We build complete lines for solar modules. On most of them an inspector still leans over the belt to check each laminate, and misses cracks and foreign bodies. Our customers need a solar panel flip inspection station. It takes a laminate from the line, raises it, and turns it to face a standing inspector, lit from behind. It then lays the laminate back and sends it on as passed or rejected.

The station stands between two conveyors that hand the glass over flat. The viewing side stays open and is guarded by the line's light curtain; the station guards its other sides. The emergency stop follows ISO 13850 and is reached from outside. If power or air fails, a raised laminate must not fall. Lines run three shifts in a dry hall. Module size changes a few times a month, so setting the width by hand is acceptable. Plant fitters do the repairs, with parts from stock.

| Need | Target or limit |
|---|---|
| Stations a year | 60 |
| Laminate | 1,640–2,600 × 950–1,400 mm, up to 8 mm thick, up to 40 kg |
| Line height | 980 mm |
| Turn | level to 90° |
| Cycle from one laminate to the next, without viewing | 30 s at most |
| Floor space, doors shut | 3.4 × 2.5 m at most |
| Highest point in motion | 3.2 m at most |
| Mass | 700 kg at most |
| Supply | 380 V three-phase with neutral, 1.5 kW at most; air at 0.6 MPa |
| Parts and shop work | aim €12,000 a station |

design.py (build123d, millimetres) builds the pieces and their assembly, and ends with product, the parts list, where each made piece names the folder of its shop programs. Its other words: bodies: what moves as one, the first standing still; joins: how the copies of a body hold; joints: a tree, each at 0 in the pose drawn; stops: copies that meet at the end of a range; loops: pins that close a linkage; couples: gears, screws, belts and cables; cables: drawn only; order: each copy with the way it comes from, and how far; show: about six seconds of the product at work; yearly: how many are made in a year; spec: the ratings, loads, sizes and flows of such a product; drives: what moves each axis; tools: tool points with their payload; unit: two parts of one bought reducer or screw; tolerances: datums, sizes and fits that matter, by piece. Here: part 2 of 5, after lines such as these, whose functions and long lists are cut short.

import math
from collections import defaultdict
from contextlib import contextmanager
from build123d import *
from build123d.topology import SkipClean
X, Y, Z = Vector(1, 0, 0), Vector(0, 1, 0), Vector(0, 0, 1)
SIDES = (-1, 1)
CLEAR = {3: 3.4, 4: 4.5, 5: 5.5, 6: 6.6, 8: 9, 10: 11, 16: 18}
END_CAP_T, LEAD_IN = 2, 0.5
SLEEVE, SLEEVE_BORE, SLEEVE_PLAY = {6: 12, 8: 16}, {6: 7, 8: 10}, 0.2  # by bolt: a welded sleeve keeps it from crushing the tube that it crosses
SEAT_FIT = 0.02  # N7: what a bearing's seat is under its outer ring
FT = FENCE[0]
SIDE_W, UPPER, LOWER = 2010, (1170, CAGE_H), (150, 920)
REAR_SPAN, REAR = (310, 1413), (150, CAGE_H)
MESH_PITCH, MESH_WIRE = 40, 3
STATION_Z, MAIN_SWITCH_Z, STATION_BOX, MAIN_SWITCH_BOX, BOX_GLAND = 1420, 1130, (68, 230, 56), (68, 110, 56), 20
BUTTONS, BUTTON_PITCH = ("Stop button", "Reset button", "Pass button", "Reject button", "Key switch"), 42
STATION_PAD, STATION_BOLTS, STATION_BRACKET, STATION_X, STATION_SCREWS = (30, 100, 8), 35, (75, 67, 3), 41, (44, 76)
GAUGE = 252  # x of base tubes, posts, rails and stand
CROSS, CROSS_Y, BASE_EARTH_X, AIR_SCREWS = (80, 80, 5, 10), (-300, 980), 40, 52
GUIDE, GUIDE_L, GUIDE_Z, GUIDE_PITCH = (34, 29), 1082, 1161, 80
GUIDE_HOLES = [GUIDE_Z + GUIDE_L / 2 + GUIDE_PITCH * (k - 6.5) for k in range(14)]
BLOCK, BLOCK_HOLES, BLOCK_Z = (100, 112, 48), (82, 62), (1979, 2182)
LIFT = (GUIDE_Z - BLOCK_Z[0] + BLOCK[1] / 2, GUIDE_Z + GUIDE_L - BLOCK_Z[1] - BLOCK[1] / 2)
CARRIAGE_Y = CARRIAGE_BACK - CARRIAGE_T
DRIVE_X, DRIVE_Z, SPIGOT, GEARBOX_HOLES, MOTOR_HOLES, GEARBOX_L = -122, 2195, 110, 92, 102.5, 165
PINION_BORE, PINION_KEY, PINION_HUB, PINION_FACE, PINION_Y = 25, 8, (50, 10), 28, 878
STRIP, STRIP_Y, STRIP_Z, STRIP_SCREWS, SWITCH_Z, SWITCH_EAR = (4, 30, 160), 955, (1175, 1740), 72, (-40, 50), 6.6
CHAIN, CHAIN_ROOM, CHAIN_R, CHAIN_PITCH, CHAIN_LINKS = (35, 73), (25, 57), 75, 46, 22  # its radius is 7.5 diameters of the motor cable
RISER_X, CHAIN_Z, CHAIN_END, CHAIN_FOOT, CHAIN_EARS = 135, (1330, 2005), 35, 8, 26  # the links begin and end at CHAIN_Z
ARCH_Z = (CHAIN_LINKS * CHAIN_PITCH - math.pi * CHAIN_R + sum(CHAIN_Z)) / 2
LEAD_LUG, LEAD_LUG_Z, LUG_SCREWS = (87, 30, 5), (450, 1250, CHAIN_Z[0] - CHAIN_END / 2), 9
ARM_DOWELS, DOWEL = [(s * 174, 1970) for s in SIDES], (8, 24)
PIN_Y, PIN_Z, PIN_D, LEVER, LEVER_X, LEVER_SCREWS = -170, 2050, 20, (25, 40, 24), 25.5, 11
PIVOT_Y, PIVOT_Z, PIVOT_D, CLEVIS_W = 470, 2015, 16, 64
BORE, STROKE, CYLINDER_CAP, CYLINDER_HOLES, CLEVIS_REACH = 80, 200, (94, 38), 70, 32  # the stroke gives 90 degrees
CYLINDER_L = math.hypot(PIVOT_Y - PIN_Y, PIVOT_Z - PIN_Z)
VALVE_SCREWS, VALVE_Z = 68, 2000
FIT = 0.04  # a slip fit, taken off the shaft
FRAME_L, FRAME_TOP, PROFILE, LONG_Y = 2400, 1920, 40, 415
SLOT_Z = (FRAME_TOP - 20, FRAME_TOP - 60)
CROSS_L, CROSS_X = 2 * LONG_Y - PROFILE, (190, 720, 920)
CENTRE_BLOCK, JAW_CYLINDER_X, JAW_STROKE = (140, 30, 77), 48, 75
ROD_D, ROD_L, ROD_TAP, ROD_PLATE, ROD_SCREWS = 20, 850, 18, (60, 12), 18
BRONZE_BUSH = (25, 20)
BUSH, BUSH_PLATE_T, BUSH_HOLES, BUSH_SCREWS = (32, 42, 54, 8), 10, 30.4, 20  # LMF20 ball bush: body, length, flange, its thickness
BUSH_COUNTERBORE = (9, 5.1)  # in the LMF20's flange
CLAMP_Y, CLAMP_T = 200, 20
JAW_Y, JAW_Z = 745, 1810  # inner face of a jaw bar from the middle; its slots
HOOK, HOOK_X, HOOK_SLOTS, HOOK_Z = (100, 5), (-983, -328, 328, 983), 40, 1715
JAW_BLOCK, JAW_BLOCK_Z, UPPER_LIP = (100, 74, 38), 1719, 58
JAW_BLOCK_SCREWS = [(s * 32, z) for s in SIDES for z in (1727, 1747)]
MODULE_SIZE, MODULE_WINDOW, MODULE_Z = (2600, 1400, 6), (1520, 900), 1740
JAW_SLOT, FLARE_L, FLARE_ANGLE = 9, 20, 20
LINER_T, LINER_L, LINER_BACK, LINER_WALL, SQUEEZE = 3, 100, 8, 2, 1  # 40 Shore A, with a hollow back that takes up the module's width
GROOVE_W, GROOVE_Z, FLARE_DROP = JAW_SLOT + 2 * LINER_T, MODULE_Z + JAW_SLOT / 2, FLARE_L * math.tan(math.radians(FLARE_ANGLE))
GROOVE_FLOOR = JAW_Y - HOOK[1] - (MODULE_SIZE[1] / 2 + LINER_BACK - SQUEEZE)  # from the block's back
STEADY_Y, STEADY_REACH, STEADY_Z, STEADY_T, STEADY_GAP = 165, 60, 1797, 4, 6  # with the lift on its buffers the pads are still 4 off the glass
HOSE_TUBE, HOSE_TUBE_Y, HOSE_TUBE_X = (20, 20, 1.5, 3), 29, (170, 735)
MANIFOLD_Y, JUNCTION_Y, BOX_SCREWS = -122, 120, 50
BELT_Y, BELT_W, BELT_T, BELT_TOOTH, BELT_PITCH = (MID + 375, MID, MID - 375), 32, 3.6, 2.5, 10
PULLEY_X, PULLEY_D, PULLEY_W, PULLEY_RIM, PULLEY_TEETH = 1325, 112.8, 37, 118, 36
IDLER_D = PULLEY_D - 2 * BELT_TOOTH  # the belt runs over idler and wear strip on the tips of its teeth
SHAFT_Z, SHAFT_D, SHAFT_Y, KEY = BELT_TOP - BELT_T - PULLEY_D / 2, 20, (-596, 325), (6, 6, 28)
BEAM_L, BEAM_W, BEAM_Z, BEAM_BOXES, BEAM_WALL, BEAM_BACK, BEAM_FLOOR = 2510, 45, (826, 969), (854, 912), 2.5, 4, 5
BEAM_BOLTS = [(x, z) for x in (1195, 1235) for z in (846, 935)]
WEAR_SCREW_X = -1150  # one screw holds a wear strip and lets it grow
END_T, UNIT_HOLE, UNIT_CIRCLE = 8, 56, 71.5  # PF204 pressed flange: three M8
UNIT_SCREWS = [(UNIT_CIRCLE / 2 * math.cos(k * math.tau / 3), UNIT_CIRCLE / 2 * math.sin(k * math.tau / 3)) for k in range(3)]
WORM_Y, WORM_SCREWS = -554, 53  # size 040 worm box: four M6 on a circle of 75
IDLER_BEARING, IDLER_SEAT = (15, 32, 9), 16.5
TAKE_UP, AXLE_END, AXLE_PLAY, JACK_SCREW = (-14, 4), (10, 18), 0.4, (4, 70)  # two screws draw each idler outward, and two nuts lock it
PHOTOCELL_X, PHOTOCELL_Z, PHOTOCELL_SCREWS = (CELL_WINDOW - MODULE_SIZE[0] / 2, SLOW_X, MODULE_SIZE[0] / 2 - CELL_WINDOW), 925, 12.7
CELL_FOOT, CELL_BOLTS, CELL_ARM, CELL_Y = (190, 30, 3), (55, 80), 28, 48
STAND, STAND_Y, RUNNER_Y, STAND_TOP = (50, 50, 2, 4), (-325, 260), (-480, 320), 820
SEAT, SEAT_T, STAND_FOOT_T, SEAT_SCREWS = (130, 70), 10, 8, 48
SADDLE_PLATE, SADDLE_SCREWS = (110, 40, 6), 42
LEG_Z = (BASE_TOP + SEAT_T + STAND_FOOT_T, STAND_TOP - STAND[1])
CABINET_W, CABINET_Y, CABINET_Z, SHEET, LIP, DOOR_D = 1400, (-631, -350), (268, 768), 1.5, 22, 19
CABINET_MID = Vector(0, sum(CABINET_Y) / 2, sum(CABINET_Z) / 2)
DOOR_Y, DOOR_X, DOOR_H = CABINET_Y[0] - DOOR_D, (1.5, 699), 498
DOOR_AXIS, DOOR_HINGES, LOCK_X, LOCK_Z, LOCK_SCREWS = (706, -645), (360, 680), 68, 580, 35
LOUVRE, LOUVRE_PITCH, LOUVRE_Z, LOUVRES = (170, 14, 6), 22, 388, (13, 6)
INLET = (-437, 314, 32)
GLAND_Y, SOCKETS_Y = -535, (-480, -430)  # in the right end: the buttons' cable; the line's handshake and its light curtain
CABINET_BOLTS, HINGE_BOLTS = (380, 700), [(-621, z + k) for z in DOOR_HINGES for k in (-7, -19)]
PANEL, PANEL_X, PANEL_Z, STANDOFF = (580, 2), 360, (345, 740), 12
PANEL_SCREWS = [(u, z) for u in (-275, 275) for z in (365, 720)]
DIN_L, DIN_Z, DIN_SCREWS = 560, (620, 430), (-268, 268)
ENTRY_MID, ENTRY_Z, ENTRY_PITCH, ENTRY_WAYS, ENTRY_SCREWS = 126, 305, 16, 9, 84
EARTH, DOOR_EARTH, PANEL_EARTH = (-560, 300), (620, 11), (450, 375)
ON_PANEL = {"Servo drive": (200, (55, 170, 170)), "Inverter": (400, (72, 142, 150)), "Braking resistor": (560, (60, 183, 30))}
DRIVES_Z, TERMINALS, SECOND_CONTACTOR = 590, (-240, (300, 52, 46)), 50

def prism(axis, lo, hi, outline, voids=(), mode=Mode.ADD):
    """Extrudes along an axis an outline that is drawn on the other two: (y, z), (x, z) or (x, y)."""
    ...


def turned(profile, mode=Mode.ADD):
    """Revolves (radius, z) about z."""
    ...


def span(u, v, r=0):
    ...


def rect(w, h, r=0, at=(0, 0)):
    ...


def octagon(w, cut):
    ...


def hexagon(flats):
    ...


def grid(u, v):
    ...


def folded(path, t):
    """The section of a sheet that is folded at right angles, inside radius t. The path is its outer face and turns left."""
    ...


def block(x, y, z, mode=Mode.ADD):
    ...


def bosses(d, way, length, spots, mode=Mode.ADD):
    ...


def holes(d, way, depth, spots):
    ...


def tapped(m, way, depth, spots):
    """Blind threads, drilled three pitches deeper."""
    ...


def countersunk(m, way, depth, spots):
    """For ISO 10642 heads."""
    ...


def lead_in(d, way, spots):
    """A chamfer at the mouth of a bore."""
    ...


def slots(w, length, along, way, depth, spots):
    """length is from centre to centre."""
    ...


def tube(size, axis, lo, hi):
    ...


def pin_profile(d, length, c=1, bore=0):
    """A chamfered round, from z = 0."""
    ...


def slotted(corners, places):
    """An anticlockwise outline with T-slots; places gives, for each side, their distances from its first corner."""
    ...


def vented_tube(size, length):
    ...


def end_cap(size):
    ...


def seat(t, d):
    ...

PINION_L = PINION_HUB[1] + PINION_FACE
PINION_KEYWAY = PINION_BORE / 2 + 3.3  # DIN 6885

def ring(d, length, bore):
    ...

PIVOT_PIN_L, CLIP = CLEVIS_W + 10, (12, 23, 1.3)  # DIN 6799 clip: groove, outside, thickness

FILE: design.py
CLAMP_SCREW, CLAMP_END, CLAMP_H, CLAMP_SLIT = -17, -26, 30, 2


def make_rod_clamp():
    """Slit collar that ties a piston rod to its guide rod; sliding it sets the module's width."""
    t, h = CLAMP_T, CLAMP_H
    with BuildPart() as p:
        prism("y", 0, t, span((CLAMP_END, JAW_CYLINDER_X + 13), (-h / 2, h / 2)))
        holes(ROD_D, Y, t, [(0, 0, 0)])
        lead_in(ROD_D, Y, [(0, 0, 0)])
        holes(10, Y, t, [(JAW_CYLINDER_X, 0, 0)])  # M10 x 1.25
        holes(6, Z, h / 2, [(CLAMP_SCREW, t / 2, -h / 2)])
        holes(CLEAR[6], Z, h / 2, [(CLAMP_SCREW, t / 2, 0)])
        block((CLAMP_END, 0), (0, t), (-CLAMP_SLIT / 2, CLAMP_SLIT / 2), Mode.SUBTRACT)
    return p.part


def rod_plate(rod_z, spare=()):
    w, t = ROD_PLATE
    with BuildPart() as p:
        prism("y", -t, 0, span((-w / 2, w / 2), (-PROFILE / 2, rod_z - JAW_Z + 18), 3))
        holes(CLEAR[8], -Y, t, [(0, 0, rod_z - JAW_Z)])
        holes(CLEAR[6], -Y, t, [(s * ROD_SCREWS, 0, 0) for s in SIDES] + [(s * ROD_SCREWS, 0, z - JAW_Z) for s in SIDES for z in spare])
    return p.part


def make_rear_rod_plate():
    return rod_plate(SLOT_Z[0], [SLOT_Z[0] + 6])


def make_front_rod_plate():
    return rod_plate(SLOT_Z[1])


def make_hook_plate():
    w, t = HOOK
    with BuildPart() as p:
        prism("y", -t, 0, span((-w / 2, w / 2), (HOOK_Z - JAW_Z, PROFILE / 2), 3))
        slots(CLEAR[6], 16, Z, -Y, t, [(k * HOOK_SLOTS, 0, 0) for k in (-1, 0, 1)])
        holes(CLEAR[5], -Y, t, [(x, 0, z - JAW_Z) for x, z in JAW_BLOCK_SCREWS])
    return p.part


def make_jaw_block():
    """The origin is on its back, at the height of the groove."""
    (w, depth, h), a, foot = JAW_BLOCK, GROOVE_W / 2, JAW_BLOCK_Z - GROOVE_Z
    with BuildPart() as p:
        prism("x", -w / 2, w / 2, [(0, foot), (0, foot + h), (-UPPER_LIP, foot + h), (-UPPER_LIP, a), (-GROOVE_FLOOR, a), (-GROOVE_FLOOR, -a),
                                   (FLARE_L - depth, -a), (-depth, -a - FLARE_DROP), (-depth, foot)])
        tapped(5, -Y, 14, [(x, 0, z - GROOVE_Z) for x, z in JAW_BLOCK_SCREWS])
    return p.part


def liner_section():
    """Outline and void, from the groove's floor. It covers both lips to their tips."""
    a, b, upper, lower = GROOVE_W / 2, JAW_SLOT / 2, GROOVE_FLOOR - UPPER_LIP, GROOVE_FLOOR - JAW_BLOCK[1]
    outline = [(0, a), (upper, a), (upper, a - 1), (upper + 5, b), (-LINER_BACK, b), (-LINER_BACK, -b),
               (lower + FLARE_L, -b), (lower, -b - FLARE_DROP), (lower, -a - FLARE_DROP), (lower + FLARE_L, -a), (0, -a)]
    return outline, [span((LINER_WALL - LINER_BACK, -LINER_WALL), (LINER_WALL - a, a - LINER_WALL))]


def make_jaw_liner():
    with BuildPart() as p:
        prism("x", -LINER_L / 2, LINER_L / 2, *liner_section())
    return p.part


def make_steady_bracket():
    drop = STEADY_Z - SLOT_Z[0]
    with BuildPart() as p:
        prism("y", -20, 20, folded([(0, 16), (0, drop), (STEADY_REACH + 18, drop)], STEADY_T))
        holes(CLEAR[6], X, STEADY_T, [(0, 0, 0)])
        holes(CLEAR[10], Z, STEADY_T, [(STEADY_REACH, 0, drop)])
    return p.part


def make_hose_tube():
    """Carries the two hoses of one jaw cylinder; its screws sit inside it."""
    h, wall = HOSE_TUBE[1:3]
    with BuildPart() as p:
        tube(HOSE_TUBE, "x", *HOSE_TUBE_X)
        holes(CLEAR[6], -Z, wall, [(x, 0, h / 2) for x in CROSS_X[:2]])
        holes(12, Z, wall, [(x, 0, -h / 2) for x in CROSS_X[:2]])
    return p.part


# Conveyor

def make_stand_foot():
    return seat(STAND_FOOT_T, CLEAR[8])


def make_stand_leg():
    with BuildPart() as p:
        tube(STAND, "z", 0, LEG_Z[1] - LEG_Z[0])
        holes(SLEEVE[8] + SLEEVE_PLAY, Y, STAND[1], [(0, -STAND[1] / 2, z - LEG_Z[0]) for z in CABINET_BOLTS])
    return p.part


def make_stand_runner():
    return vented_tube(STAND, RUNNER_Y[1] - RUNNER_Y[0])


def make_stand_cross_tube():
    return vented_tube(STAND, 2 * GAUGE - STAND[0])


def make_stand_cap():
    return end_cap(STAND)


def make_beam_seat():
    w, length, t = SADDLE_PLATE
    with BuildPart() as p:
        prism("z", 0, t, rect(w, length, 4))
        slots(CLEAR[8], 6, Y, Z, t, [(s * SADDLE_SCREWS, 0, 0) for s in SIDES])
    return p.part


def beam_section():
    """Two boxes on a back wall, with the belt's return run open to the front between them; z is from the pulleys' axis."""
    a, t = BEAM_W / 2, BEAM_WALL
    z0, z3, z1, z2 = (z - SHAFT_Z for z in BEAM_Z + BEAM_BOXES)
    corners = [(-a, z0, 1), (a, z0, 1), (a, z3, 1), (-a, z3, 1), (-a, z2, 1), (a - BEAM_BACK, z2, 1), (a - BEAM_BACK, z1, 1), (-a, z1, 1)]
    front, back = t - a, a - BEAM_BACK

    def void(far, near, s, floor):
        deep = near + s * (12 + floor - t)
        return [(front, far), (back, far), (back, near), (12.5, near), (12.5, near + s * 6), (5, deep), (-5, deep), (-12.5, near + s * 6), (-12.5, near), (front, near)]
    return slotted(corners, [[a], [], [a], [], [], [], [], []]), [void(z1 - t, z0 + t, 1, t), void(z2 + t, z3 - t, -1, BEAM_FLOOR)]


def make_belt_beam():
    with BuildPart() as p:
        prism("x", -BEAM_L / 2, BEAM_L / 2, *beam_section())
        holes(CLEAR[6], Y, BEAM_W, [(s * x, -BEAM_W / 2, z - SHAFT_Z) for x, z in BEAM_BOLTS for s in SIDES])
        holes(4, -Z, BEAM_FLOOR, [(WEAR_SCREW_X, 0, BEAM_Z[1] - SHAFT_Z - 12)])
    return p.part


def make_photocell_bracket():
    """Its foot reaches the beam's lower slot from either end of the beam; the origin is on that slot"""
    (length, w, t), eye = CELL_FOOT, PHOTOCELL_Z - BEAM_Z[0]
    with BuildPart() as p:
        prism("z", -t, 0, rect(length, w, 3))
        prism("x", -CELL_ARM / 2, CELL_ARM / 2, folded([(0, -t), (CELL_Y, -t), (CELL_Y, eye + 20)], t))
        holes(CLEAR[6], -Z, t, [(s * x, 0, 0) for s in SIDES for x in CELL_BOLTS])
        holes(3, -Y, t, [(0, CELL_Y, eye + s * PHOTOCELL_SCREWS) for s in SIDES])
    return p.part


WEAR_TOP = IDLER_D / 2 + SHAFT_Z - BEAM_Z[1] - 0.1


def wear_section():
    half = [(17, 0), (17, WEAR_TOP)]
    foot = [(3.5, -12), (6.5, -7), (6.5, -4.5), (3.7, -4.5), (3.7, 0)]  # stands on the slot's floor, where its screw clamps it
    return foot + half + [(-y, z) for y, z in (foot + half)[::-1]]


def make_wear_strip():
    with BuildPart() as p:
        prism("x", -BEAM_L / 2, BEAM_L / 2, wear_section())
        countersunk(4, -Z, WEAR_TOP + 12, [(WEAR_SCREW_X, 0, WEAR_TOP)])
    return p.part


END_REACH = 66
END_OUTLINE = [(-END_REACH, -92, 6), (150, -92, 3), (150, 54, 3), (-END_REACH, 54, 50)]  # from the pulley's axis, toward the beam


def end_plate(bolt):
    prism("y", -END_T / 2, END_T / 2, END_OUTLINE)
    holes(bolt, Y, END_T, [(PULLEY_X - x, -END_T / 2, z - SHAFT_Z) for x, z in BEAM_BOLTS])


def make_bearing_plate():
    with BuildPart() as p:
        end_plate(CLEAR[6])
        holes(UNIT_HOLE, Y, END_T, [(0, -END_T / 2, 0)])
        holes(8, Y, END_T, [(x, -END_T / 2, z) for x, z in UNIT_SCREWS])
    return p.part


def make_drive_back_plate():
    with BuildPart() as p:
        end_plate(6)
        holes(SHAFT_D + 6, Y, END_T, [(0, -END_T / 2, 0)])
    return p.part


def make_gearbox_plate():
    with BuildPart() as p:
        add(make_drive_back_plate())
        countersunk(6, -Y, END_T, [(x, END_T / 2, z) for x, z in grid(WORM_SCREWS, WORM_SCREWS)])
    return p.part


def idler_plate(bolt):
    with BuildPart() as p:
        end_plate(bolt)
        slots(AXLE_END[0] + AXLE_PLAY, TAKE_UP[1] - TAKE_UP[0], X, Y, END_T, [(sum(TAKE_UP) / 2, -END_T / 2, 0)])
        holes(CLEAR[JACK_SCREW[0]], X, END_REACH + TAKE_UP[0], [(-END_REACH, 0, 0)])
    return p.part


def make_idler_plate():
    return idler_plate(CLEAR[6])


def make_idler_back_plate():
    return idler_plate(6)


KEYS_Y, KEYWAY_DEPTH = (*BELT_Y, WORM_Y), 3.5  # DIN 6885


def make_drive_shaft():
    """Along z from its front end, keyways toward +x."""
    with BuildPart() as p:
        turned(pin_profile(SHAFT_D, SHAFT_Y[1] - SHAFT_Y[0]))
        slots(KEY[0], KEY[2] - KEY[0], Z, -X, KEYWAY_DEPTH, [(SHAFT_D / 2, 0, y - SHAFT_Y[0]) for y in KEYS_Y])
    return p.part


IDLER_BORE, RIM_T = 28, 1.5
IDLER_END_PLAY = 0.4  # of the land between the bearings, which holds the wheel both ways
IDLER_LAND = IDLER_SEAT - IDLER_BEARING[2] - IDLER_END_PLAY / 2


def make_idler_wheel():
    a, r, rim, seat = PULLEY_W / 2, IDLER_D / 2, PULLEY_RIM / 2, (IDLER_BEARING[1] - SEAT_FIT) / 2
    half = [(r, a - RIM_T), (rim, a - RIM_T), (rim, a), (seat + LEAD_IN, a), (seat, a - LEAD_IN), (seat, IDLER_LAND), (IDLER_BORE / 2, IDLER_LAND)]
    with BuildPart() as p:
        turned(half + [(u, -z) for u, z in half[::-1]])
    return p.part


AXLE_L, AXLE_COLLAR, AXLE_THREAD = BEAM_W - AXLE_PLAY + 2 * AXLE_END[1], 19, 10  # M10 at both ends
AXLE_SEAT = AXLE_L / 2 - IDLER_SEAT + IDLER_BEARING[2]


def make_idler_axle():
    (d, end), r, collar = AXLE_END, IDLER_BEARING[0] / 2, AXLE_COLLAR / 2
    half = [(0, 0), (d / 2 - 1, 0), (d / 2, 1), (d / 2, end), (r - 0.5, end), (r, end + 0.5), (r, AXLE_SEAT), (collar, AXLE_SEAT)]
    with BuildPart() as p:
        turned(half + [(u, AXLE_L - z) for u, z in half[::-1]])
        holes(JACK_SCREW[0], X, 2 * d, [(-d, 0, (AXLE_L + s * (BEAM_W + END_T)) / 2) for s in SIDES])
    return p.part


IDLER_SPACER = (20, BEAM_W / 2 - IDLER_SEAT, IDLER_BEARING[0] + 0.2)


def make_idler_spacer():
    return ring(*IDLER_SPACER)


# Cabinet

CABINET_D, CABINET_H = CABINET_Y[1] - CABINET_Y[0], CABINET_Z[1] - CABINET_Z[0]
STANDOFF_D, CLINCH_D = 8.7, 5.4


def make_cabinet_shell():
    def back(spots):
        return [(x, d, z - CABINET_MID.Z) for x, z in spots]
    d, h, half = CABINET_D / 2, CABINET_H / 2, CABINET_W / 2 - SHEET
    with BuildPart() as p:
        prism("x", -half, half, folded([(-d, LIP - h), (-d, -h), (d, -h), (d, h), (-d, h), (-d, h - LIP)], SHEET))
        holes(CLEAR[8], -Y, SHEET, back((s * GAUGE, z) for s in SIDES for z in CABINET_BOLTS))
        holes(STANDOFF_D, -Y, SHEET, back((s * PANEL_X + u, z) for s in SIDES for u, z in PANEL_SCREWS))
        holes(CLEAR[5], -Y, SHEET, back((ENTRY_MID + s * ENTRY_SCREWS, ENTRY_Z) for s in SIDES))
        holes(6, -Y, SHEET, back([EARTH]))
        prism("y", d - SHEET, d, rect(ENTRY_PITCH * ENTRY_WAYS + 2, 22, 4, (ENTRY_MID, ENTRY_Z - CABINET_MID.Z)), mode=Mode.SUBTRACT)
    return p.part


def louvre_rows(count, first):
    return [first + LOUVRE_PITCH * k - CABINET_MID.Z for k in range(count)]


def cabinet_end(rows, openings):
    """Flat on x, y, with the louvres' hoods toward +z and open to -y."""
    length, w, h = LOUVRE
    with BuildPart() as hood:
        prism("x", -length / 2, length / 2, [(-w / 2, 0), (w / 2, 0), (-w / 2, h)])
        for s in SIDES:
            split(bisect_by=Plane((s * length / 2, 0, 0), z_dir=(s, 0, 1)), keep=Keep.BOTTOM)
    with BuildPart() as p:
        prism("z", 0, SHEET, rect(CABINET_D, CABINET_H))
        for z, mode in ((SHEET, Mode.ADD), (0, Mode.SUBTRACT)):
            with Locations(*[(0, y, z) for y in rows]):
                add(hood.part, mode=mode)
        for x, y, d in openings:
            holes(d, Z, SHEET, [(x, y, 0)])
    return p.part


def end_openings(s, others):
    return [(s * (y - CABINET_MID.Y), z - CABINET_MID.Z, d) for y, z, d in others + [(y, z, CLINCH_D) for y, z in HINGE_BOLTS]]


LEFT_END = louvre_rows(LOUVRES[0], LOUVRE_Z), end_openings(-1, [(*INLET[:2], INLET[2] + 0.5)])
RIGHT_END = louvre_rows(LOUVRES[1], LOUVRE_Z), end_openings(1, [(GLAND_Y, ENTRY_Z, 16.5)] + [(y, ENTRY_Z, 22.5) for y in SOCKETS_Y])


def make_left_cabinet_end():
    return cabinet_end(*LEFT_END)


def make_right_cabinet_end():
    return cabinet_end(*RIGHT_END)


MULLION_T = 3


def make_cabinet_mullion():
    with BuildPart() as p:
        prism("y", 0, MULLION_T, rect(70, CABINET_H - 10, 2))
    return p.part


def door(s):
    """A pan whose face lies on y = 0; x and z are from the cabinet's middle."""
    (x0, x1), h, relief = sorted(s * x for x in DOOR_X), DOOR_H / 2, 2 * SHEET + 0.5
    lock = Vector(s * LOCK_X, 0, LOCK_Z - CABINET_MID.Z)
    with BuildPart() as p:
        prism("z", relief - h, h - relief, folded([(x0, DOOR_D), (x0, 0), (x1, 0), (x1, DOOR_D)], SHEET))
        prism("x", x0 + relief, x1 - relief, folded([(DOOR_D, h), (0, h), (0, -h), (DOOR_D, -h)], SHEET))
        holes(16.5, Y, SHEET, [lock])
        holes(CLEAR[4], Y, SHEET, [lock + Z * k * LOCK_SCREWS for k in SIDES])
        holes(4, Z, SHEET, [(s * DOOR_EARTH[0], DOOR_EARTH[1], -h)])
    return p.part


def make_left_door():
    return door(-1)


def make_right_door():
    return door(1)


DRIVE_SCREWS = {name: [(x, DRIVES_Z + k * (size[1] / 2 + 8)) for k in SIDES] for name, (x, size) in ON_PANEL.items()}
RAIL_SCREWS = [(x - PANEL_X, z) for x in DIN_SCREWS for z in DIN_Z]


def mounting_plate(s, screws):
    w, t = PANEL
    with BuildPart() as p:
        prism("y", 0, t, span((-w / 2, w / 2), [z - CABINET_MID.Z for z in PANEL_Z], 5))
        holes(CLEAR[6] + 1, Y, t, [(u, 0, z - CABINET_MID.Z) for u, z in PANEL_SCREWS])
        holes(CLINCH_D, Y, t, [(x - s * PANEL_X, 0, z - CABINET_MID.Z) for x, z in screws])
        holes(6, Y, t, [(s * (PANEL_EARTH[0] - PANEL_X), 0, PANEL_EARTH[1] - CABINET_MID.Z)])
    return p.part


def make_control_plate():
    return mounting_plate(-1, RAIL_SCREWS)


def make_drives_plate():
    return mounting_plate(1, sum(DRIVE_SCREWS.values(), []))


# Standard parts

CAP_HEAD = {3: (5.5, 2.5), 4: (7, 3), 5: (8.5, 4), 6: (10, 5), 8: (13, 6), 10: (16, 8)}  # ISO 4762: across, key
BUTTON_HEAD = {4: (7.6, 2.2, 2.5), 5: (9.5, 2.75, 3), 6: (10.5, 3.3, 4), 8: (14, 4.4, 5)}  # ISO 7380: across, high, key


def screw(m, length, head, key):
    top = head[-1][1]
    with BuildPart() as p:
        turned([(0, -length), (m / 2 - 0.5, -length), (m / 2, 0.5 - length), *head, (0, top)])
        prism("z", top - 0.4 * m, top, hexagon(key), mode=Mode.SUBTRACT)
    return p.part


def make_cap_screw(m, length):
    d, key = CAP_HEAD[m]
    return screw(m, length, [(m / 2, 0), (d / 2, 0), (d / 2, 0.9 * m), (0.45 * d, m)], key)


def make_button_screw(m, length):
    d, h, key = BUTTON_HEAD[m]
    return screw(m, length, [(m / 2, 0), (d / 2, 0), (d / 2, 0.15 * h), (0.42 * d, 0.55 * h), (0.62 * key, h)], key)


def make_countersunk_screw(m, length):
    return screw(m, length, [(m / 2, -0.62 * m), (1.12 * m, 0)], BUTTON_HEAD[m][2])


def make_set_screw(m, length):
    return screw(m, length, [(m / 2, 0)], m / 2)


def nut(m, flats, h, insert=0):
    with BuildPart() as p:
        prism("z", 0, h, hexagon(flats))
        if insert:
            turned([(m / 2, h), (0.47 * flats, h), (0.4 * flats, insert), (m / 2, insert)])
        holes(m, Z, h, [(0, 0, 0)])
    return p.part


# name: standard, thread, across flats, height, height over a nylon insert
NUTS = {"Nut M4": ("ISO4032 M4", 4, 7, 3.2), "Nut M6": ("ISO4032 M6", 6, 10, 5.2), "Nut M8": ("ISO4032 M8", 8, 13, 6.8), "Nut M16": ("ISO4032 M16", 16, 24, 14.8),
        "Thin nut M10": ("ISO4035 M10", 10, 16, 5), "Thin nut M10 fine": ("ISO4035 M10x1.25", 10, 16, 5),
        "Thin nut M12 fine": ("ISO4035 M12x1", 12, 18, 6), "Thin nut M20 fine": ("ISO4035 M20x1.5", 20, 30, 10),
        "Lock nut M6": ("ISO7040 M6", 6, 10, 5.2, 7), "Lock nut M10": ("ISO7040 M10", 10, 16, 8.4, 11.4)}


def make_nut(name):
    return nut(*NUTS[name][1:])


WASHERS = {8: (8.4, 16, 1.6), 10: (10.5, 20, 2)}  # ISO 7089: bore, outside, thickness


def make_washer(m):
    bore, d, t = WASHERS[m]
    with BuildPart() as p:
        turned(span((bore / 2, d / 2), (0, t)))
    return p.part


def make_dowel():
    with BuildPart() as p:
        turned(pin_profile(*DOWEL, 0.5))
    return p.part


def make_slot_nut(m):
    """For slot 8; the origin is on the profile's face, x along the slot."""
    half = [(3.8, -1), (3.8, -4), (8, -4), (8, -7), (5.2, -10)]
    with BuildPart() as p:
        prism("x", -10, 10, half + [(-y, z) for y, z in half[::-1]])
        holes(m, -Z, 10, [(0, 0, 0)])
    return p.part


def make_clip():
    groove, d, t = CLIP
    with BuildPart() as p:
        turned(span((groove / 2, d / 2), (0, t)))
        block((0, d), (-5.1, 5.1), (0, t), Mode.SUBTRACT)
    return p.part


def key(w, h, length):
    """DIN 6885 A, along z, standing on x = 0."""
    with BuildPart() as p:
        with BuildSketch(Plane.YZ):
            SlotOverall(length, w, rotation=90)
        extrude(amount=h)
    return p.part


def make_pulley_key():
    return key(*KEY)


def make_inner_ring(bore, d, w):
    with BuildPart() as p:
        turned(span((bore / 2, (bore + 0.32 * (d - bore)) / 2), (0, w)))
    return p.part


def make_outer_ring(bore, d, w):
    a, b = (bore + 0.32 * (d - bore)) / 2 + 0.05, (d - 0.32 * (d - bore)) / 2
    with BuildPart() as p:
        turned([(a, 0.3), (b, 0.3), (b, 0), (d / 2, 0), (d / 2, w), (b, w), (b, w - 0.3), (a, w - 0.3)])
    return p.part


def make_standoff():
    with BuildPart() as p:
        turned(span((3, STANDOFF_D / 2), (0, STANDOFF)))
    return p.part


def make_clinch_nut():
    with BuildPart() as p:
        turned([(2, -0.9), (CLINCH_D / 2, -0.9), (CLINCH_D / 2, 0), (3.95, 0), (3.95, 2), (2, 2)])
    return p.part


def make_stud(m, length):
    with BuildPart() as p:
        bosses(m, Z, length, [(0, 0, 0)])
    return p.part


# Bought units

def mesh(w, h):
    """Welded wire mesh, sheared to its frame's opening; its round wires are drawn square"""
    def cells(size):
        count = int((size - 30) / MESH_PITCH)
        wires = [(MESH_WIRE - size) / 2] + [(k - count / 2) * MESH_PITCH for k in range(count + 1)] + [(size - MESH_WIRE) / 2]
        return [(a + MESH_WIRE / 2, b - MESH_WIRE / 2) for a, b in zip(wires, wires[1:])]

    def opening(u, v):
        return Face(Wire.make_polygon([c[:2] for c in span(u, v)]))
    with SkipClean():
        net = Face.make_rect(w, h).cut(*[opening(u, v) for u in cells(w) for v in cells(h)]).face()
    with BuildPart() as p:
        add(Solid.extrude(net, Z * MESH_WIRE).translate(Z * -MESH_WIRE / 2), clean=False)
    return p.part


MESHES = {"Upper mesh": ((SIDE_W - 3 * FT) / 2, UPPER[1] - UPPER[0] - 2 * FT), "Lower mesh": ((SIDE_W - 3 * FT) / 2, LOWER[1] - LOWER[0] - 2 * FT),
          "Rear mesh": (REAR_SPAN[1] - REAR_SPAN[0] - 2 * FT, REAR[1] - REAR[0] - 2 * FT)}


def make_mesh(name):
    return mesh(*MESHES[name])


def make_levelling_foot():
    with BuildPart() as p:
        turned([(0, 0), (40, 0), (40, 6), (16, 18), (12, 18), (12, 30), (8, 30), (8, 130), (0, 130)])
    return p.part


def guide_section(play=0):
    """Size 35 rail on x, y: its foot on y = 0, its head toward -y."""
    w, h = GUIDE
    half = [(w / 2 + play, 0), (w / 2 + play, -9), (12 + play, -13), (12 + play, -17), (w / 2 + play, -21), (w / 2 + play, 3 - h - play), (14, -h - play)]
    return half + [(-x, y) for x, y in half[::-1]]


def make_lift_rail():
    spots = [(0, -GUIDE[1], z - GUIDE_Z) for z in GUIDE_HOLES]
    with BuildPart() as p:
        prism("z", 0, GUIDE_L, guide_section())
        holes(CLEAR[8], Y, GUIDE[1], spots)
        holes(14, Y, 12, spots)
    return p.part


def make_lift_block():
    w, length, h = BLOCK
    with BuildPart() as p:
        block((-35, 35), (1 - h, -7.5), (-length / 2, length / 2))
        block((-w / 2, w / 2), (-h, 18 - h), (-40, 40))
        prism("z", -length / 2, length / 2, guide_section(0.05), mode=Mode.SUBTRACT)
        holes(10, Y, 18, [(x, -h, z) for x, z in grid(*BLOCK_HOLES)])
        holes(11, Y, 25, [(x, 18 - h, z) for x, z in grid(*BLOCK_HOLES)])
    return p.part


# The lift's gearbox and motor lie along z, output up, with the flange's face on z = 0.
OUTPUT_L = PINION_Y + PINION_L - CARRIAGE_Y - 1
MOTOR_SHAFT = (22, 55)


def make_lift_gearbox():
    with BuildPart() as p:
        prism("z", -14, 0, rect(120, 120, 12))
        turned([(0, 4), (SPIGOT / 2 - 0.5, 4), (SPIGOT / 2 - FIT / 2, 3.5), (SPIGOT / 2 - FIT / 2, -14), (57.5, -14), (57.5, -132), (0, -132)])
        prism("z", -GEARBOX_L, -132, rect(130, 130, 10))
        turned([(0, 4), (17.55, 4), (17.55, -50), (25.05, -50), (25.05, -65), (20.05, -65), (20.05, -85), (25.05, -85), (25.05, -100), (20.05, -100),
                (20.05, 6 - GEARBOX_L), (SPIGOT / 2, 6 - GEARBOX_L), (SPIGOT / 2, -GEARBOX_L), (0, -GEARBOX_L)], Mode.SUBTRACT)
        holes(CLEAR[8], -Z, 14, [(x, y, 0) for x, y in grid(GEARBOX_HOLES, GEARBOX_HOLES)])
        holes(8, Z, 20, [(x, y, -GEARBOX_L) for x, y in grid(MOTOR_HOLES, MOTOR_HOLES)])
    return p.part


def make_lift_gearbox_output():
    shoulder = PINION_Y - CARRIAGE_Y
    with BuildPart() as p:
        turned([(0, -74.95), (20, -74.95), (20, -64.95), (25, -64.95), (25, -50.05), (17.5, -50.05), (17.5, shoulder),
                (PINION_BORE / 2 - 0.005, shoulder), (PINION_BORE / 2 - 0.005, OUTPUT_L), (0, OUTPUT_L)])
        block((10, PINION_KEYWAY - 0.3), (0.01 - PINION_KEY / 2, PINION_KEY / 2 - 0.01), (shoulder + 3, OUTPUT_L - 3))
        holes(8, -Z, 19, [(0, 0, OUTPUT_L)])
    return p.part


def make_lift_gearbox_input():
    with BuildPart() as p:
        turned([(0, -75), (20, -75), (20, -85.05), (25, -85.05), (25, -99.95), (20, -99.95), (20, 10 - GEARBOX_L), (0, 10 - GEARBOX_L)])
        holes(MOTOR_SHAFT[0], Z, MOTOR_SHAFT[1], [(0, 0, 2 - GEARBOX_L)])
        block((0, 13.8), (-3, 3), (10 - GEARBOX_L, 2 + MOTOR_SHAFT[1] - GEARBOX_L), Mode.SUBTRACT)
    return p.part


MOTOR_PLUGS = {"power": (-130, 28), "brake": (-175, 20), "encoder": (-241, 24)}  # z, diameter
PLUG_TOP = 88


def make_lift_motor():
    with BuildPart() as p:
        prism("z", -14, 0, rect(130, 130, 10))
        bosses(SPIGOT - FIT, Z, 5, [(0, 0, 0)])
        prism("z", -205, -14, octagon(128, 26))
        prism("z", -224, -205, octagon(130, 26))
        holes(24, -Z, 210, [(x, y, -14) for x, y in grid(MOTOR_HOLES, MOTOR_HOLES)])  # room for the flange's screws
        with Locations((0, 0, -110)), PolarLocations(64, 4), GridLocations(0, 18, 1, 4):
            Box(5, 4, 176, mode=Mode.SUBTRACT)  # cooling grooves
        bosses(8, -Z, 4, [(x, y, -224) for x, y in grid(78, 78)])  # the end shield's tie screws
        turned([(0, -224), (46, -224), (46, -254), (42, -258), (0, -258)])
        with Locations((0, 0, -238)), PolarLocations(46, 12):
            Box(8, 4, 28)  # the encoder cap's fins
        for z, d in MOTOR_PLUGS.values():
            block((-d / 2 - 4, d / 2 + 4), (40, 68 if z > -224 else 56), (z - d / 2 - 2, z + d / 2 + 2))
            bosses(d, Y, PLUG_TOP - 50, [(0, 50, z)])
        holes(CLEAR[8], -Z, 14, [(x, y, 0) for x, y in grid(MOTOR_HOLES, MOTOR_HOLES)])
        turned([(0, 5), (12.55, 5), (12.55, -30), (36.5, -30), (36.5, -150), (12.55, -150), (12.55, -215), (0, -215)], Mode.SUBTRACT)
    return p.part


def make_lift_motor_rotor():
    d, length = MOTOR_SHAFT
    with BuildPart() as p:
        turned([(0, -214.9), (12.5, -214.9), (12.5, -145), (36, -145), (36, -35), (12.5, -35), (12.5, 6), (d / 2 - 0.005, 6), (d / 2 - 0.005, length), (0, length)])
        block((9, 13.5), (-2.99, 2.99), (14, length - 3))
    return p.part


def make_grommet(d, t):
    r = d / 2
    with BuildPart() as p:
        turned([(r - 3, -1.5), (r + 1, -1.5), (r + 1, 0), (r, 0), (r, t), (r + 1, t), (r + 1, t + 1.5), (r - 3, t + 1.5)])
    return p.part


# Of the energy chain, the links that stay straight over the whole lift are drawn; those that roll show only by their leads
def chain_stretch(links):
    """An end bracket under z = 0, in which the leads are tied, and links above it."""
    (h, w), room, pins = CHAIN, CHAIN_ROOM[1], [CHAIN_PITCH * k for k in range(links)]
    prism("z", -CHAIN_END, links * CHAIN_PITCH, rect(h, w), [rect(*CHAIN_ROOM)])
    for z in pins:
        block((-h / 2, h / 2), (-room / 2, room / 2), (z, z + 12), Mode.SUBTRACT)
    for s in SIDES:
        holes(14, Y * -s, 1, [(0, s * w / 2, z + 6) for z in pins])


CHAIN_TAPS = [(s * LUG_SCREWS, CHAIN[1] / 2, -CHAIN_END / 2) for s in SIDES]


def make_chain_fixed_end():
    with BuildPart() as p:
        chain_stretch(int((ARCH_Z + LIFT[0] / 2 - CHAIN_Z[0]) / CHAIN_PITCH))
        holes(4, -Y, 8, CHAIN_TAPS)
    return p.part


def make_chain_moving_end():
    back = -CHAIN[1] / 2
    with BuildPart() as p:
        chain_stretch(1)
        block((-CHAIN_EARS - 8, CHAIN_EARS + 8), (back - CHAIN_FOOT, back), (-CHAIN_END, 0))
        holes(CLEAR[5], -Y, CHAIN_FOOT, [(s * CHAIN_EARS, back, -CHAIN_END / 2) for s in SIDES])
    return p.part


def make_lift_switch():
    with BuildPart() as p:
        block((-17, 0), (-9, 9), (-3, 14))
        block((-SWITCH_EAR, 0), (-9, 9), (-14, -3))
        holes(CLEAR[3], -X, SWITCH_EAR, [(0, s * 5, -9) for s in SIDES])
    return p.part


# The tilt cylinder lies along z, with its rear pivot on the x axis and its ports toward +y.
BARREL = (CLEVIS_REACH + CYLINDER_CAP[1], CLEVIS_REACH + 2 * CYLINDER_CAP[1] + STROKE)
TILT_PORTS = (BARREL[0] - 19, BARREL[1] + 19)
TILT_PORT_Y, ROD_END_L, TILT_ROD_D = CYLINDER_CAP[0] / 2, 77, 25
G3_8, G1_8 = (16.7, 1.337, 9), (9.7, 0.907, 6)  # pipe threads: diameter, pitch, length
TILT_THROTTLE, JAW_THROTTLE = (20, 26), (13, 14)
REEDS = (BARREL[0] + 22, BARREL[1] - 22)


def cylinder_cap(lo, port):
    w, t = CYLINDER_CAP
    prism("z", lo, lo + t, rect(w, w, 6))
    holes(G3_8[0], -Y, G3_8[2] + 3, [(0, TILT_PORT_Y, port)])


def make_throttle(port, body):
    """Screws into a cylinder's port, whose seat is on z = 0; the locked needle on top meters the air that leaves."""
    (thread_d, _, length), (d, h) = port, body
    with BuildPart() as p:
        turned([(0, -length), (thread_d / 2, -length), (thread_d / 2, 0), (d / 2, 0), (d / 2, h), (d / 5, h), (d / 5, h + d / 2), (0, h + d / 2)])
        prism("z", h, h + 3, hexagon(0.6 * d))
    return p.part


def make_tilt_cylinder():
    """Both end caps with their tie rods, and the rear eye."""
    end = BARREL[1] + CYLINDER_CAP[1]
    with BuildPart() as p:
        cylinder_cap(CLEVIS_REACH, TILT_PORTS[0])
        cylinder_cap(BARREL[1], TILT_PORTS[1])
        bosses(10, Z, BARREL[1] - BARREL[0], [(x, y, BARREL[0]) for x, y in grid(CYLINDER_HOLES, CYLINDER_HOLES)])
        for z in REEDS:
            block((36, 48), (22, 38), (z - 14, z + 14))
        prism("z", 22, CLEVIS_REACH, rect(CYLINDER_CAP[0] - 2, CYLINDER_CAP[0] - 2, 6))
        prism("x", -16, 16, [(-17, 22), (-17, -17, 16), (17, -17, 16), (17, 22)])
        bosses(45, Z, 4, [(0, 0, end)])
        barrel(Mode.SUBTRACT)
        holes(PIVOT_D, X, 32, [(-16, 0, 0)])
        holes(TILT_ROD_D + 0.1, Z, 50, [(0, 0, BARREL[1])])
        holes(14, -Z, 6, [(x, y, end) for x, y in grid(CYLINDER_HOLES, CYLINDER_HOLES)])
    return p.part

def barrel(mode=Mode.ADD):
    turned(span((BORE / 2, BORE / 2 + 2), (BARREL[0] - 4, BARREL[1] + 4)), mode)


def make_tilt_cylinder_barrel():
    with BuildPart() as p:
        barrel()
    return p.part


TILT_THREAD = (CYLINDER_L - ROD_END_L - 12, CYLINDER_L - ROD_END_L + 28)


def make_tilt_piston_rod():
    front = BARREL[1] - 0.3
    back, r = front - CYLINDER_CAP[1], TILT_ROD_D / 2
    with BuildPart() as p:
        turned([(0, back), (BORE / 2 - 0.05, back), (BORE / 2 - 0.05, front), (r, front), (r, TILT_THREAD[0]), (10, TILT_THREAD[0]), (10, TILT_THREAD[1]), (0, TILT_THREAD[1])])
    return p.part


def make_rod_end():
    with BuildPart() as p:
        bosses(50, X, 18, [(-9, 0, 0)])
        bosses(28, X, 25, [(-12.5, 0, 0)])
        turned([(0, -ROD_END_L), (16, -ROD_END_L), (16, -65), (13.5, -62), (13.5, -32), (8, -20), (0, -20)])
        holes(PIN_D, X, 25, [(-12.5, 0, 0)])
        holes(20, Z, 36, [(0, 0, -ROD_END_L)])
    return p.part


def make_clevis():
    with BuildPart() as p:
        prism("y", CLEVIS_REACH - 12, CLEVIS_REACH, rect(CYLINDER_CAP[0], CYLINDER_CAP[0], 6))
        prism("x", -CLEVIS_W / 2, CLEVIS_W / 2, [(20, -17), (20, 17), (-17, 17, 16), (-17, -17, 16)])
        block((-16.2, 16.2), (-20, 20), (-20, 20), Mode.SUBTRACT)
        holes(PIVOT_D, X, CLEVIS_W, [(-CLEVIS_W / 2, 0, 0)])
        holes(CLEAR[10], -Y, 12, [(x, CLEVIS_REACH, z) for x, z in grid(CYLINDER_HOLES, CYLINDER_HOLES)])
    return p.part


def make_shock_absorber():
    # Pressed home, with its plunger drawn as one with its body
    with BuildPart() as p:
        turned([(0, 0), (8, 0), (8, 10), (10, 10), (10, 118), (8.5, 120), (8.5, 128), (0, 128)])
    return p.part


def make_level_sensor():
    with BuildPart() as p:
        turned([(0, 0), (6, 0), (6, 56), (4, 56), (4, 62), (0, 62)])
    return p.part


def make_valve_island():
    """Its back is on y = 0."""
    with BuildPart() as p:
        block((-78, 78), (-7, 0), (-20, 20))
        block((-56, 56), (-30, 0), (-45, 45))
        for x in (-36, 0, 36):
            block((x - 14, x + 14), (-62, -30), (-42, 42))
        holes(CLEAR[5], -Y, 7, [(s * VALVE_SCREWS, 0, 0) for s in SIDES])
    return p.part


def make_air_unit():
    """Its back is on y = 0."""
    with BuildPart() as p:
        block((-AIR_SCREWS - 10, AIR_SCREWS + 10), (0, 3), (-12, 12))
        block((-42, 42), (0, 52), (-20, 22))
        bosses(38, -Z, 85, [(-21, 30, -20)])  # filter
        bosses(30, Z, 45, [(-21, 30, 22)])  # regulator
        bosses(40, Y, 18, [(-21, 52, 0)])  # gauge
        block((8, 34), (16, 46), (22, 62))  # the dump valve's coil
        bosses(18, -Z, 40, [(21, 30, -20)])  # silencer
        block((6, 36), (52, 76), (-15, 15))  # pressure switch
        holes(CLEAR[5], Y, 3, [(s * AIR_SCREWS, 0, 0) for s in SIDES])
    return p.part


def hung_box(w, depth, h):
    """Hangs under z = 0 by two ears."""
    with BuildPart() as p:
        block((-BOX_SCREWS - 8, BOX_SCREWS + 8), (-9, 9), (-3, 0))
        prism("z", -h, 0, rect(w, depth, 3))
        holes(CLEAR[5], -Z, 3, [(s * BOX_SCREWS, 0, 0) for s in SIDES])
    return p.part


MANIFOLD, JUNCTION = (80, 50, 60), (80, 50, 32)


def make_air_manifold():
    return hung_box(*MANIFOLD)


def make_junction_box():
    return hung_box(*JUNCTION)


def make_lamp():
    end = LONG_Y + PROFILE / 2
    with BuildPart() as p:
        block((-12, 12), (-end, end), (-6, 0))
        prism("y", 12 - LONG_Y, LONG_Y - 12, [(-12, 0), (-12, -28, 11), (12, -28, 11), (12, 0)])
        holes(CLEAR[6], -Z, 6, [(0, s * LONG_Y, 0) for s in SIDES])
    return p.part


def make_ball_bush():
    d, length, flange, t = BUSH
    with BuildPart() as p:
        turned([(ROD_D / 2 + 0.02, t - length), (d / 2 - 0.01, t - length), (d / 2 - 0.01, 0), (flange / 2, 0), (flange / 2, t), (ROD_D / 2 + 0.02, t)])
        holes(CLEAR[5], Z, t, [(x, y, 0) for x, y in grid(BUSH_HOLES, BUSH_HOLES)])
        holes(BUSH_COUNTERBORE[0], -Z, BUSH_COUNTERBORE[1], [(x, y, t) for x, y in grid(BUSH_HOLES, BUSH_HOLES)])
    return p.part


def make_bronze_bush():
    with BuildPart() as p:
        turned(pin_profile(BRONZE_BUSH[0] + 0.05, BRONZE_BUSH[1], 0.5, ROD_D + 0.05))
    return p.part


# The jaw cylinder lies along z, from the face that bears on the centre block; its ports are toward +y.
JAW_BARREL, JAW_PISTON, JAW_PORTS, JAW_PORT_Y, JAW_TUBE_R = 145, 24, (10, 135), 17, 18
JAW_ROOM = ((JAW_BARREL - JAW_STROKE - JAW_PISTON) / 2, (JAW_BARREL + JAW_STROKE + JAW_PISTON) / 2)
JAW_REEDS = (JAW_ROOM[0] + JAW_PISTON / 2, JAW_ROOM[1] - JAW_PISTON / 2)  # over the piston when shut, and when open
CLAMP_AT = CLAMP_Y - CENTRE_BLOCK[1] / 2


def make_jaw_cylinder():
    with BuildPart() as p:
        turned([(0, -16), (12, -16), (12, 0), (19, 0), (19, JAW_ROOM[0]), (JAW_TUBE_R, JAW_ROOM[0]), (JAW_TUBE_R, JAW_ROOM[1]), (19, JAW_ROOM[1]), (19, JAW_BARREL), (12, JAW_BARREL), (12, JAW_BARREL + 14),
                (6.05, JAW_BARREL + 14), (6.05, JAW_ROOM[1]), (16, JAW_ROOM[1]), (16, JAW_ROOM[0]), (0, JAW_ROOM[0])])
        bosses(16, X, 16, [(14, 0, JAW_ROOM[0] / 2)])  # the end lock, whose sprung pin drops into the rod when the jaw is shut
        holes(JAW_THROTTLE[0] + 1, Y, 3, [(0, JAW_PORT_Y, z) for z in JAW_PORTS])
        holes(G1_8[0], -Y, G1_8[2] + 2, [(0, JAW_PORT_Y, z) for z in JAW_PORTS])
    return p.part


def make_jaw_reed():
    # Its band round the barrel is left out
    with BuildPart() as p:
        block((-11, 11), (-4, 4), (0, 7))
    return p.part


def make_jaw_piston_rod():
    a, b = JAW_ROOM[0], JAW_ROOM[0] + JAW_PISTON
    with BuildPart() as p:
        turned([(0, a), (15.95, a), (15.95, b), (6, b), (6, CLAMP_AT - 8), (5, CLAMP_AT - 8), (5, CLAMP_AT + 16), (0, CLAMP_AT + 16)])
    return p.part


def make_steady_pad():
    # Its rubber sole is drawn as one with its steel stem
    with BuildPart() as p:
        turned([(0, 0), (20, 0), (20, 3), (9, 9), (7, 18), (5, 18), (5, 108), (0, 108)])
    return p.part


def make_setting_dummy():
    with BuildPart() as p:
        prism("z", 0, MODULE_SIZE[2], rect(*MODULE_SIZE[:2]), [rect(*MODULE_WINDOW)])
    return p.part


def make_belt():
    # Its teeth are drawn as one band out to their tips, and left off where they lie in the drive pulley
    with BuildPart() as p:
        with BuildSketch(Plane.XZ):
            SlotCenterToCenter(2 * PULLEY_X, PULLEY_D + 2 * BELT_T)
            SlotCenterToCenter(2 * PULLEY_X, IDLER_D, mode=Mode.SUBTRACT)
            with Locations((-PULLEY_X, 0)):
                Circle(PULLEY_D / 2, mode=Mode.SUBTRACT)
        extrude(amount=BELT_W / 2, both=True)
    return p.part


def keyed_bore(lo, hi):
    holes(SHAFT_D, Z, hi - lo, [(0, 0, lo)])
    block((0, SHAFT_D / 2 + 2.8), (-KEY[0] / 2, KEY[0] / 2), (lo, hi), Mode.SUBTRACT)


def make_drive_pulley():
    a, r = PULLEY_W / 2, PULLEY_D / 2
    with BuildPart() as p:
        with BuildSketch(Plane.XY.offset(RIM_T - a)):
            Circle(r)
            with PolarLocations(r, PULLEY_TEETH):
                Polygon((-2.6, -1.9), (1, -3.6), (1, 3.6), (-2.6, 1.9), align=None, mode=Mode.SUBTRACT)  # T10 gap
        extrude(amount=PULLEY_W - 2 * RIM_T)
        bosses(PULLEY_RIM, Z, RIM_T, [(0, 0, -a), (0, 0, a - RIM_T)])
        keyed_bore(-a, a)
        holes(5, -X, r, [(0, 0, 0)])
    return p.part


UNIT_FLANGE, COLLAR_Z = 4, 15


def make_bearing_unit():
    with BuildPart() as p:
        turned([(14.2, -5), (23.5, -6), (25.5, 0), (45, 0), (45, UNIT_FLANGE), (25.5, UNIT_FLANGE), (23.5, 10), (14.2, 9), (14.2, 6), (18.05, 6), (18.05, -2), (14.2, -2)])
        holes(CLEAR[8], Z, UNIT_FLANGE, [(x, y, 0) for x, y in UNIT_SCREWS])
    return p.part


def make_bearing_unit_ring():
    with BuildPart() as p:
        turned([(SHAFT_D / 2, -5), (14.15, -5), (14.15, -1.95), (18, -1.95), (18, 5.95), (14.15, 5.95), (14.15, 20), (SHAFT_D / 2, 20)])
        holes(5, -X, 15, [(0, 0, COLLAR_Z)])
    return p.part


# The conveyor's gearmotor: output along z, the flange's face on z = 0, motor toward +x, +y up.
WORM_AT = BELT_Y[2] - BEAM_W / 2 - END_T - WORM_Y
FLANGE_T, TERMINAL_BOX = 11, (205, 46)


def make_conveyor_gearmotor():
    with BuildPart() as p:
        turned([(0, 0), (45, 0), (45, FLANGE_T), (28, FLANGE_T), (28, WORM_AT), (0, WORM_AT)])
        prism("z", WORM_AT - 37, WORM_AT + 37, [(50, 28), (28, 50), (-28, 50), (-50, 28), (-50, -50), (-28, -71), (28, -71), (50, -50)])
        for k in (-1, 0, 1):  # grooves between the housing's ribs
            block((-50, -47), (22 * k - 15, 22 * k - 7), (WORM_AT - 31, WORM_AT + 31), Mode.SUBTRACT)
            block((18 * k - 4, 18 * k + 4), (47, 50), (WORM_AT - 31, WORM_AT + 31), Mode.SUBTRACT)
        bosses(66, Z, 4, [(0, 0, WORM_AT + 37)])
        bosses(56, X, 12, [(48, -40, WORM_AT)])
        prism("x", 58, 74, rect(92, 92, 10, (-40, WORM_AT)))
        bosses(96, X, 150, [(74, -40, WORM_AT)])
        with Locations(Plane((82, -40, WORM_AT), z_dir=X)):
            with PolarLocations(49, 16):
                Box(10, 3, 135, align=(Align.CENTER, Align.CENTER, Align.MIN))
        bosses(108, X, 55, [(220, -40, WORM_AT)])
        prism("y", 0, TERMINAL_BOX[1], span((130, TERMINAL_BOX[0]), (WORM_AT - 36, WORM_AT + 36), 6))
        turned([(0, 0), (15.05, 0), (15.05, WORM_AT - 12), (30.05, WORM_AT - 12), (30.05, WORM_AT + 12), (15.05, WORM_AT + 12), (15.05, WORM_AT + 41), (0, WORM_AT + 41)], Mode.SUBTRACT)
        holes(6, Z, FLANGE_T, [(x, y, 0) for x, y in grid(WORM_SCREWS, WORM_SCREWS)])
    return p.part


def make_gearmotor_hollow_shaft():
    a = WORM_AT
    with BuildPart() as p:
        turned([(0, a - 39), (15, a - 39), (15, a - 11.95), (30, a - 11.95), (30, a + 11.95), (15, a + 11.95), (15, a + 41.2), (27, a + 41.2), (27, a + 44), (25, a + 46), (0, a + 46)])
        keyed_bore(a - 39, a + 43)
    return p.part


def make_photocell():
    with BuildPart() as p:
        block((-10, 10), (0, 10), (-16, 18))
        holes(CLEAR[3], Y, 10, [(0, 0, s * PHOTOCELL_SCREWS) for s in SIDES])
    return p.part


# Lift-off door hinges about z, and quarter-turn locks
def make_hinge_pin_leaf(s):
    x = CABINET_W / 2 - DOOR_AXIS[0]
    with BuildPart() as p:
        bosses(10, -Z, 25, [(0, 0, 0)])
        bosses(5, Z, 22, [(0, 0, 0)])
        block((s * x, s * (x + 3)), (0, 32), (-25, -1))
        holes(CLEAR[4], X * s, 3, [(s * x, y - DOOR_AXIS[1], z - DOOR_HINGES[0]) for y, z in HINGE_BOLTS[:2]])
    return p.part


def make_hinge_socket_leaf(s):
    x = DOOR_X[1] - DOOR_AXIS[0]
    with BuildPart() as p:
        bosses(10, Z, 25, [(0, 0, 0)])
        block((s * x, s * (x + 4)), (-1, 12), (1, 25))
        holes(5.1, Z, 23, [(0, 0, 0)])
    return p.part


LOCK_T, CAM_AT = 6, DOOR_D + SHEET + MULLION_T + 0.5


def make_door_lock():
    with BuildPart() as p:
        prism("y", -LOCK_T, 0, rect(20, 86, 3))
        bosses(16, Y, CAM_AT - 0.1, [(0, 0, 0)])
        holes(12.1, Y, 40, [(0, -LOCK_T, 0)])
        holes(4, -Y, LOCK_T, [(0, 0, s * LOCK_SCREWS) for s in SIDES])
    return p.part


def make_lock_spindle():
    with BuildPart() as p:
        prism("y", -LOCK_T - 6, -LOCK_T, rect(14, 50, 3))
        bosses(12, Y, CAM_AT + LOCK_T, [(0, -LOCK_T, 0)])
        prism("y", CAM_AT, CAM_AT + 2.8, rect(8, 8))
        holes(4, -Y, 10, [(0, CAM_AT + 2.8, 0)])
    return p.part


def make_lock_cam():
    with BuildPart() as p:
        prism("y", CAM_AT, CAM_AT + 3, span((-46, 9), (-9, 9), 4), [rect(8.05, 8.05)])
    return p.part


def panel_device(head):
    """For a 22 mm panel hole: the panel's face is on z = 0."""
    with BuildPart() as p:
        turned([(0, -45), (10, -45), (10, -14), (11, -14), (11, 0), *head, (0, head[-1][1])])
    return p.part


def make_stop_button():
    return panel_device([(15, 0), (15, 12), (9, 12), (9, 20), (20, 22), (20, 28), (12, 33)])


def make_stop_background():
    """Lies on the lid, round the stop button's collar."""
    return ring(52, 1, 30.2)


def make_push_button():
    return panel_device([(15, 0), (15, 9), (11, 9), (11, 12)])


def make_key_switch():
    with BuildPart() as p:
        add(make_push_button())
        prism("x", -1, 1, [(-4, 12), (4, 12), (11, 20, 4), (11, 34, 6), (-11, 34, 6), (-11, 20, 4)])
    return p.part


def make_line_socket():
    return panel_device([(14, 0), (14, 4), (6, 4), (6, 14)])


def enclosure(size, devices, glands):
    """Its back is on z = 0; the glands point to -y."""
    w, h, depth = size
    with BuildPart() as p:
        prism("z", 0, depth, rect(w, h, 6))
        prism("z", depth - 17, depth - 16, rect(w + 2, h + 2), [rect(w - 1, h - 1, 5.5)], Mode.SUBTRACT)  # the lid's seam
        holes(7, -Z, 8, [(x, y, depth) for x, y in grid(w - 14, h - 14)])  # its screws
        holes(22, -Z, 45, [(0, y, depth) for y in devices])
        bosses(24, -Y, BOX_GLAND, [(x, -h / 2, depth / 2 - 4) for x in glands])
        holes(4, Z, 8, [(x, y, 0) for x, y in grid(*STATION_SCREWS)])
    return p.part


BUTTON_AT, SWITCH_GLANDS = [BUTTON_PITCH * ((len(BUTTONS) - 1) / 2 - k) for k in range(len(BUTTONS))], (-15, 15)


def make_button_box():
    return enclosure(STATION_BOX, BUTTON_AT, [0])


def make_main_switch_box():
    return enclosure(MAIN_SWITCH_BOX, [0], SWITCH_GLANDS)


def make_main_switch():
    with BuildPart() as p:
        add(panel_device([(24, 0), (24, 10), (16, 14)]))
        prism("z", 14, 30, rect(10, 42, 3))
    return p.part


def make_socket_nut():
    return nut(22, 27, 5)


def make_gland():
    with BuildPart() as p:
        prism("z", 0, 3.5, hexagon(19))
        turned([(0, -8), (8, -8), (8, 0), (7.6, 0), (7.6, 5.5), (10.6, 5.5), (10.6, 19), (7.6, 25), (0, 25)])
        holes(10, Z, 33, [(0, 0, -8)])
    return p.part


def make_gland_nut():
    return nut(16, 22, 5)


def make_mains_inlet():
    with BuildPart() as p:
        turned([(0, -24), (14, -24), (14, -10), (INLET[2] / 2, -10), (INLET[2] / 2, 0), (22, 0), (22, 4), (18, 9), (13, 9), (13, -8), (0, -8)])
        with PolarLocations(7, 5):
            Cylinder(1.2, 16)
    return p.part


def make_inlet_nut():
    return nut(INLET[2], 41, 6)


ENTRY_X = [ENTRY_MID + ENTRY_PITCH * (k - (ENTRY_WAYS - 1) / 2) for k in range(ENTRY_WAYS)]
ENTRY_T = 12


def make_cable_entry():
    with BuildPart() as p:
        prism("y", 0, ENTRY_T, rect(2 * ENTRY_SCREWS + 18, 38, 6))
        holes(10.5, Y, ENTRY_T, [(x - ENTRY_MID, 0, 0) for x in ENTRY_X])
        holes(5, Y, ENTRY_T, [(s * ENTRY_SCREWS, 0, 0) for s in SIDES])
    return p.part


DIN_H = 7.5


def make_din_rail():
    """EN 60715 top-hat rail, 35 x 7.5, standing on y = 0."""
    half = [(0, 13.5), (1 - DIN_H, 13.5), (1 - DIN_H, 17.5), (-DIN_H, 17.5), (-DIN_H, 12.5), (-1, 12.5)]
    with BuildPart() as p:
        prism("x", -DIN_L / 2, DIN_L / 2, half + [(y, -z) for y, z in half[::-1]])
        holes(CLEAR[4], -Y, 1, [(x, 0, 0) for x in DIN_SCREWS])
    return p.part


def make_rail_device(w, h, depth):
    """A housing with stepped terminal shoulders, and a foot that clips round the top-hat rail."""
    half = [(-DIN_H, 17.5), (1 - DIN_H, 17.5), (1 - DIN_H, 15.5), (-4, 15.5), (-4, h / 2), (-0.7 * depth, h / 2), (-0.7 * depth, h / 2 - 14), (-depth, h / 2 - 14)]
    with BuildPart() as p:
        prism("x", -w / 2, w / 2, half + [(y, -z) for y, z in half[::-1]])
    return p.part


def make_panel_drive(w, h, depth):
    with BuildPart() as p:
        block((-w / 2, w / 2), (-4, 0), (-h / 2 - 16, h / 2 + 16))
        prism("y", -depth, 0, rect(w, h, 3))
        block((8 - w / 2, w / 2 - 8), (-depth - 3, -depth), (h / 2 - 45, h / 2 - 12))
        holes(CLEAR[4], -Y, 4, [(0, 0, s * (h / 2 + 8)) for s in SIDES])
    return p.part


def make_braking_resistor(w, h, depth):
    with BuildPart() as p:
        block((-w / 2, w / 2), (-4, 0), (-h / 2 - 16, h / 2 + 16))
        block((-w / 2, w / 2), (-depth, 0), (-h / 2, h / 2))
        holes(CLEAR[4], -Y, 4, [(0, 0, s * (h / 2 + 8)) for s in SIDES])
    return p.part


def make_lock_washer():
    with BuildPart() as p:
        turned(span((2.15, 7), (0, 1)))
    return p.part


# Where each copy goes, in the order of assembly

AT, BODIES, JOINS, STEPS, SCREWS = defaultdict(list), defaultdict(list), [], [[]], set()
HEADS = {"Cap": "ISO4762", "Button": "ISO7380", "Countersunk": "ISO10642", "Set": "ISO4026"}
# Screws are bought coated with thread lock. Sizes that pass through polycarbonate have a nylon patch instead;
# those for fences, covers, sensors, earth lugs, lock nuts and the belts' take-up are plain.
PATCHED = {("Button", 4, 8), ("Button", 6, 16), ("Cap", 5, 12)}
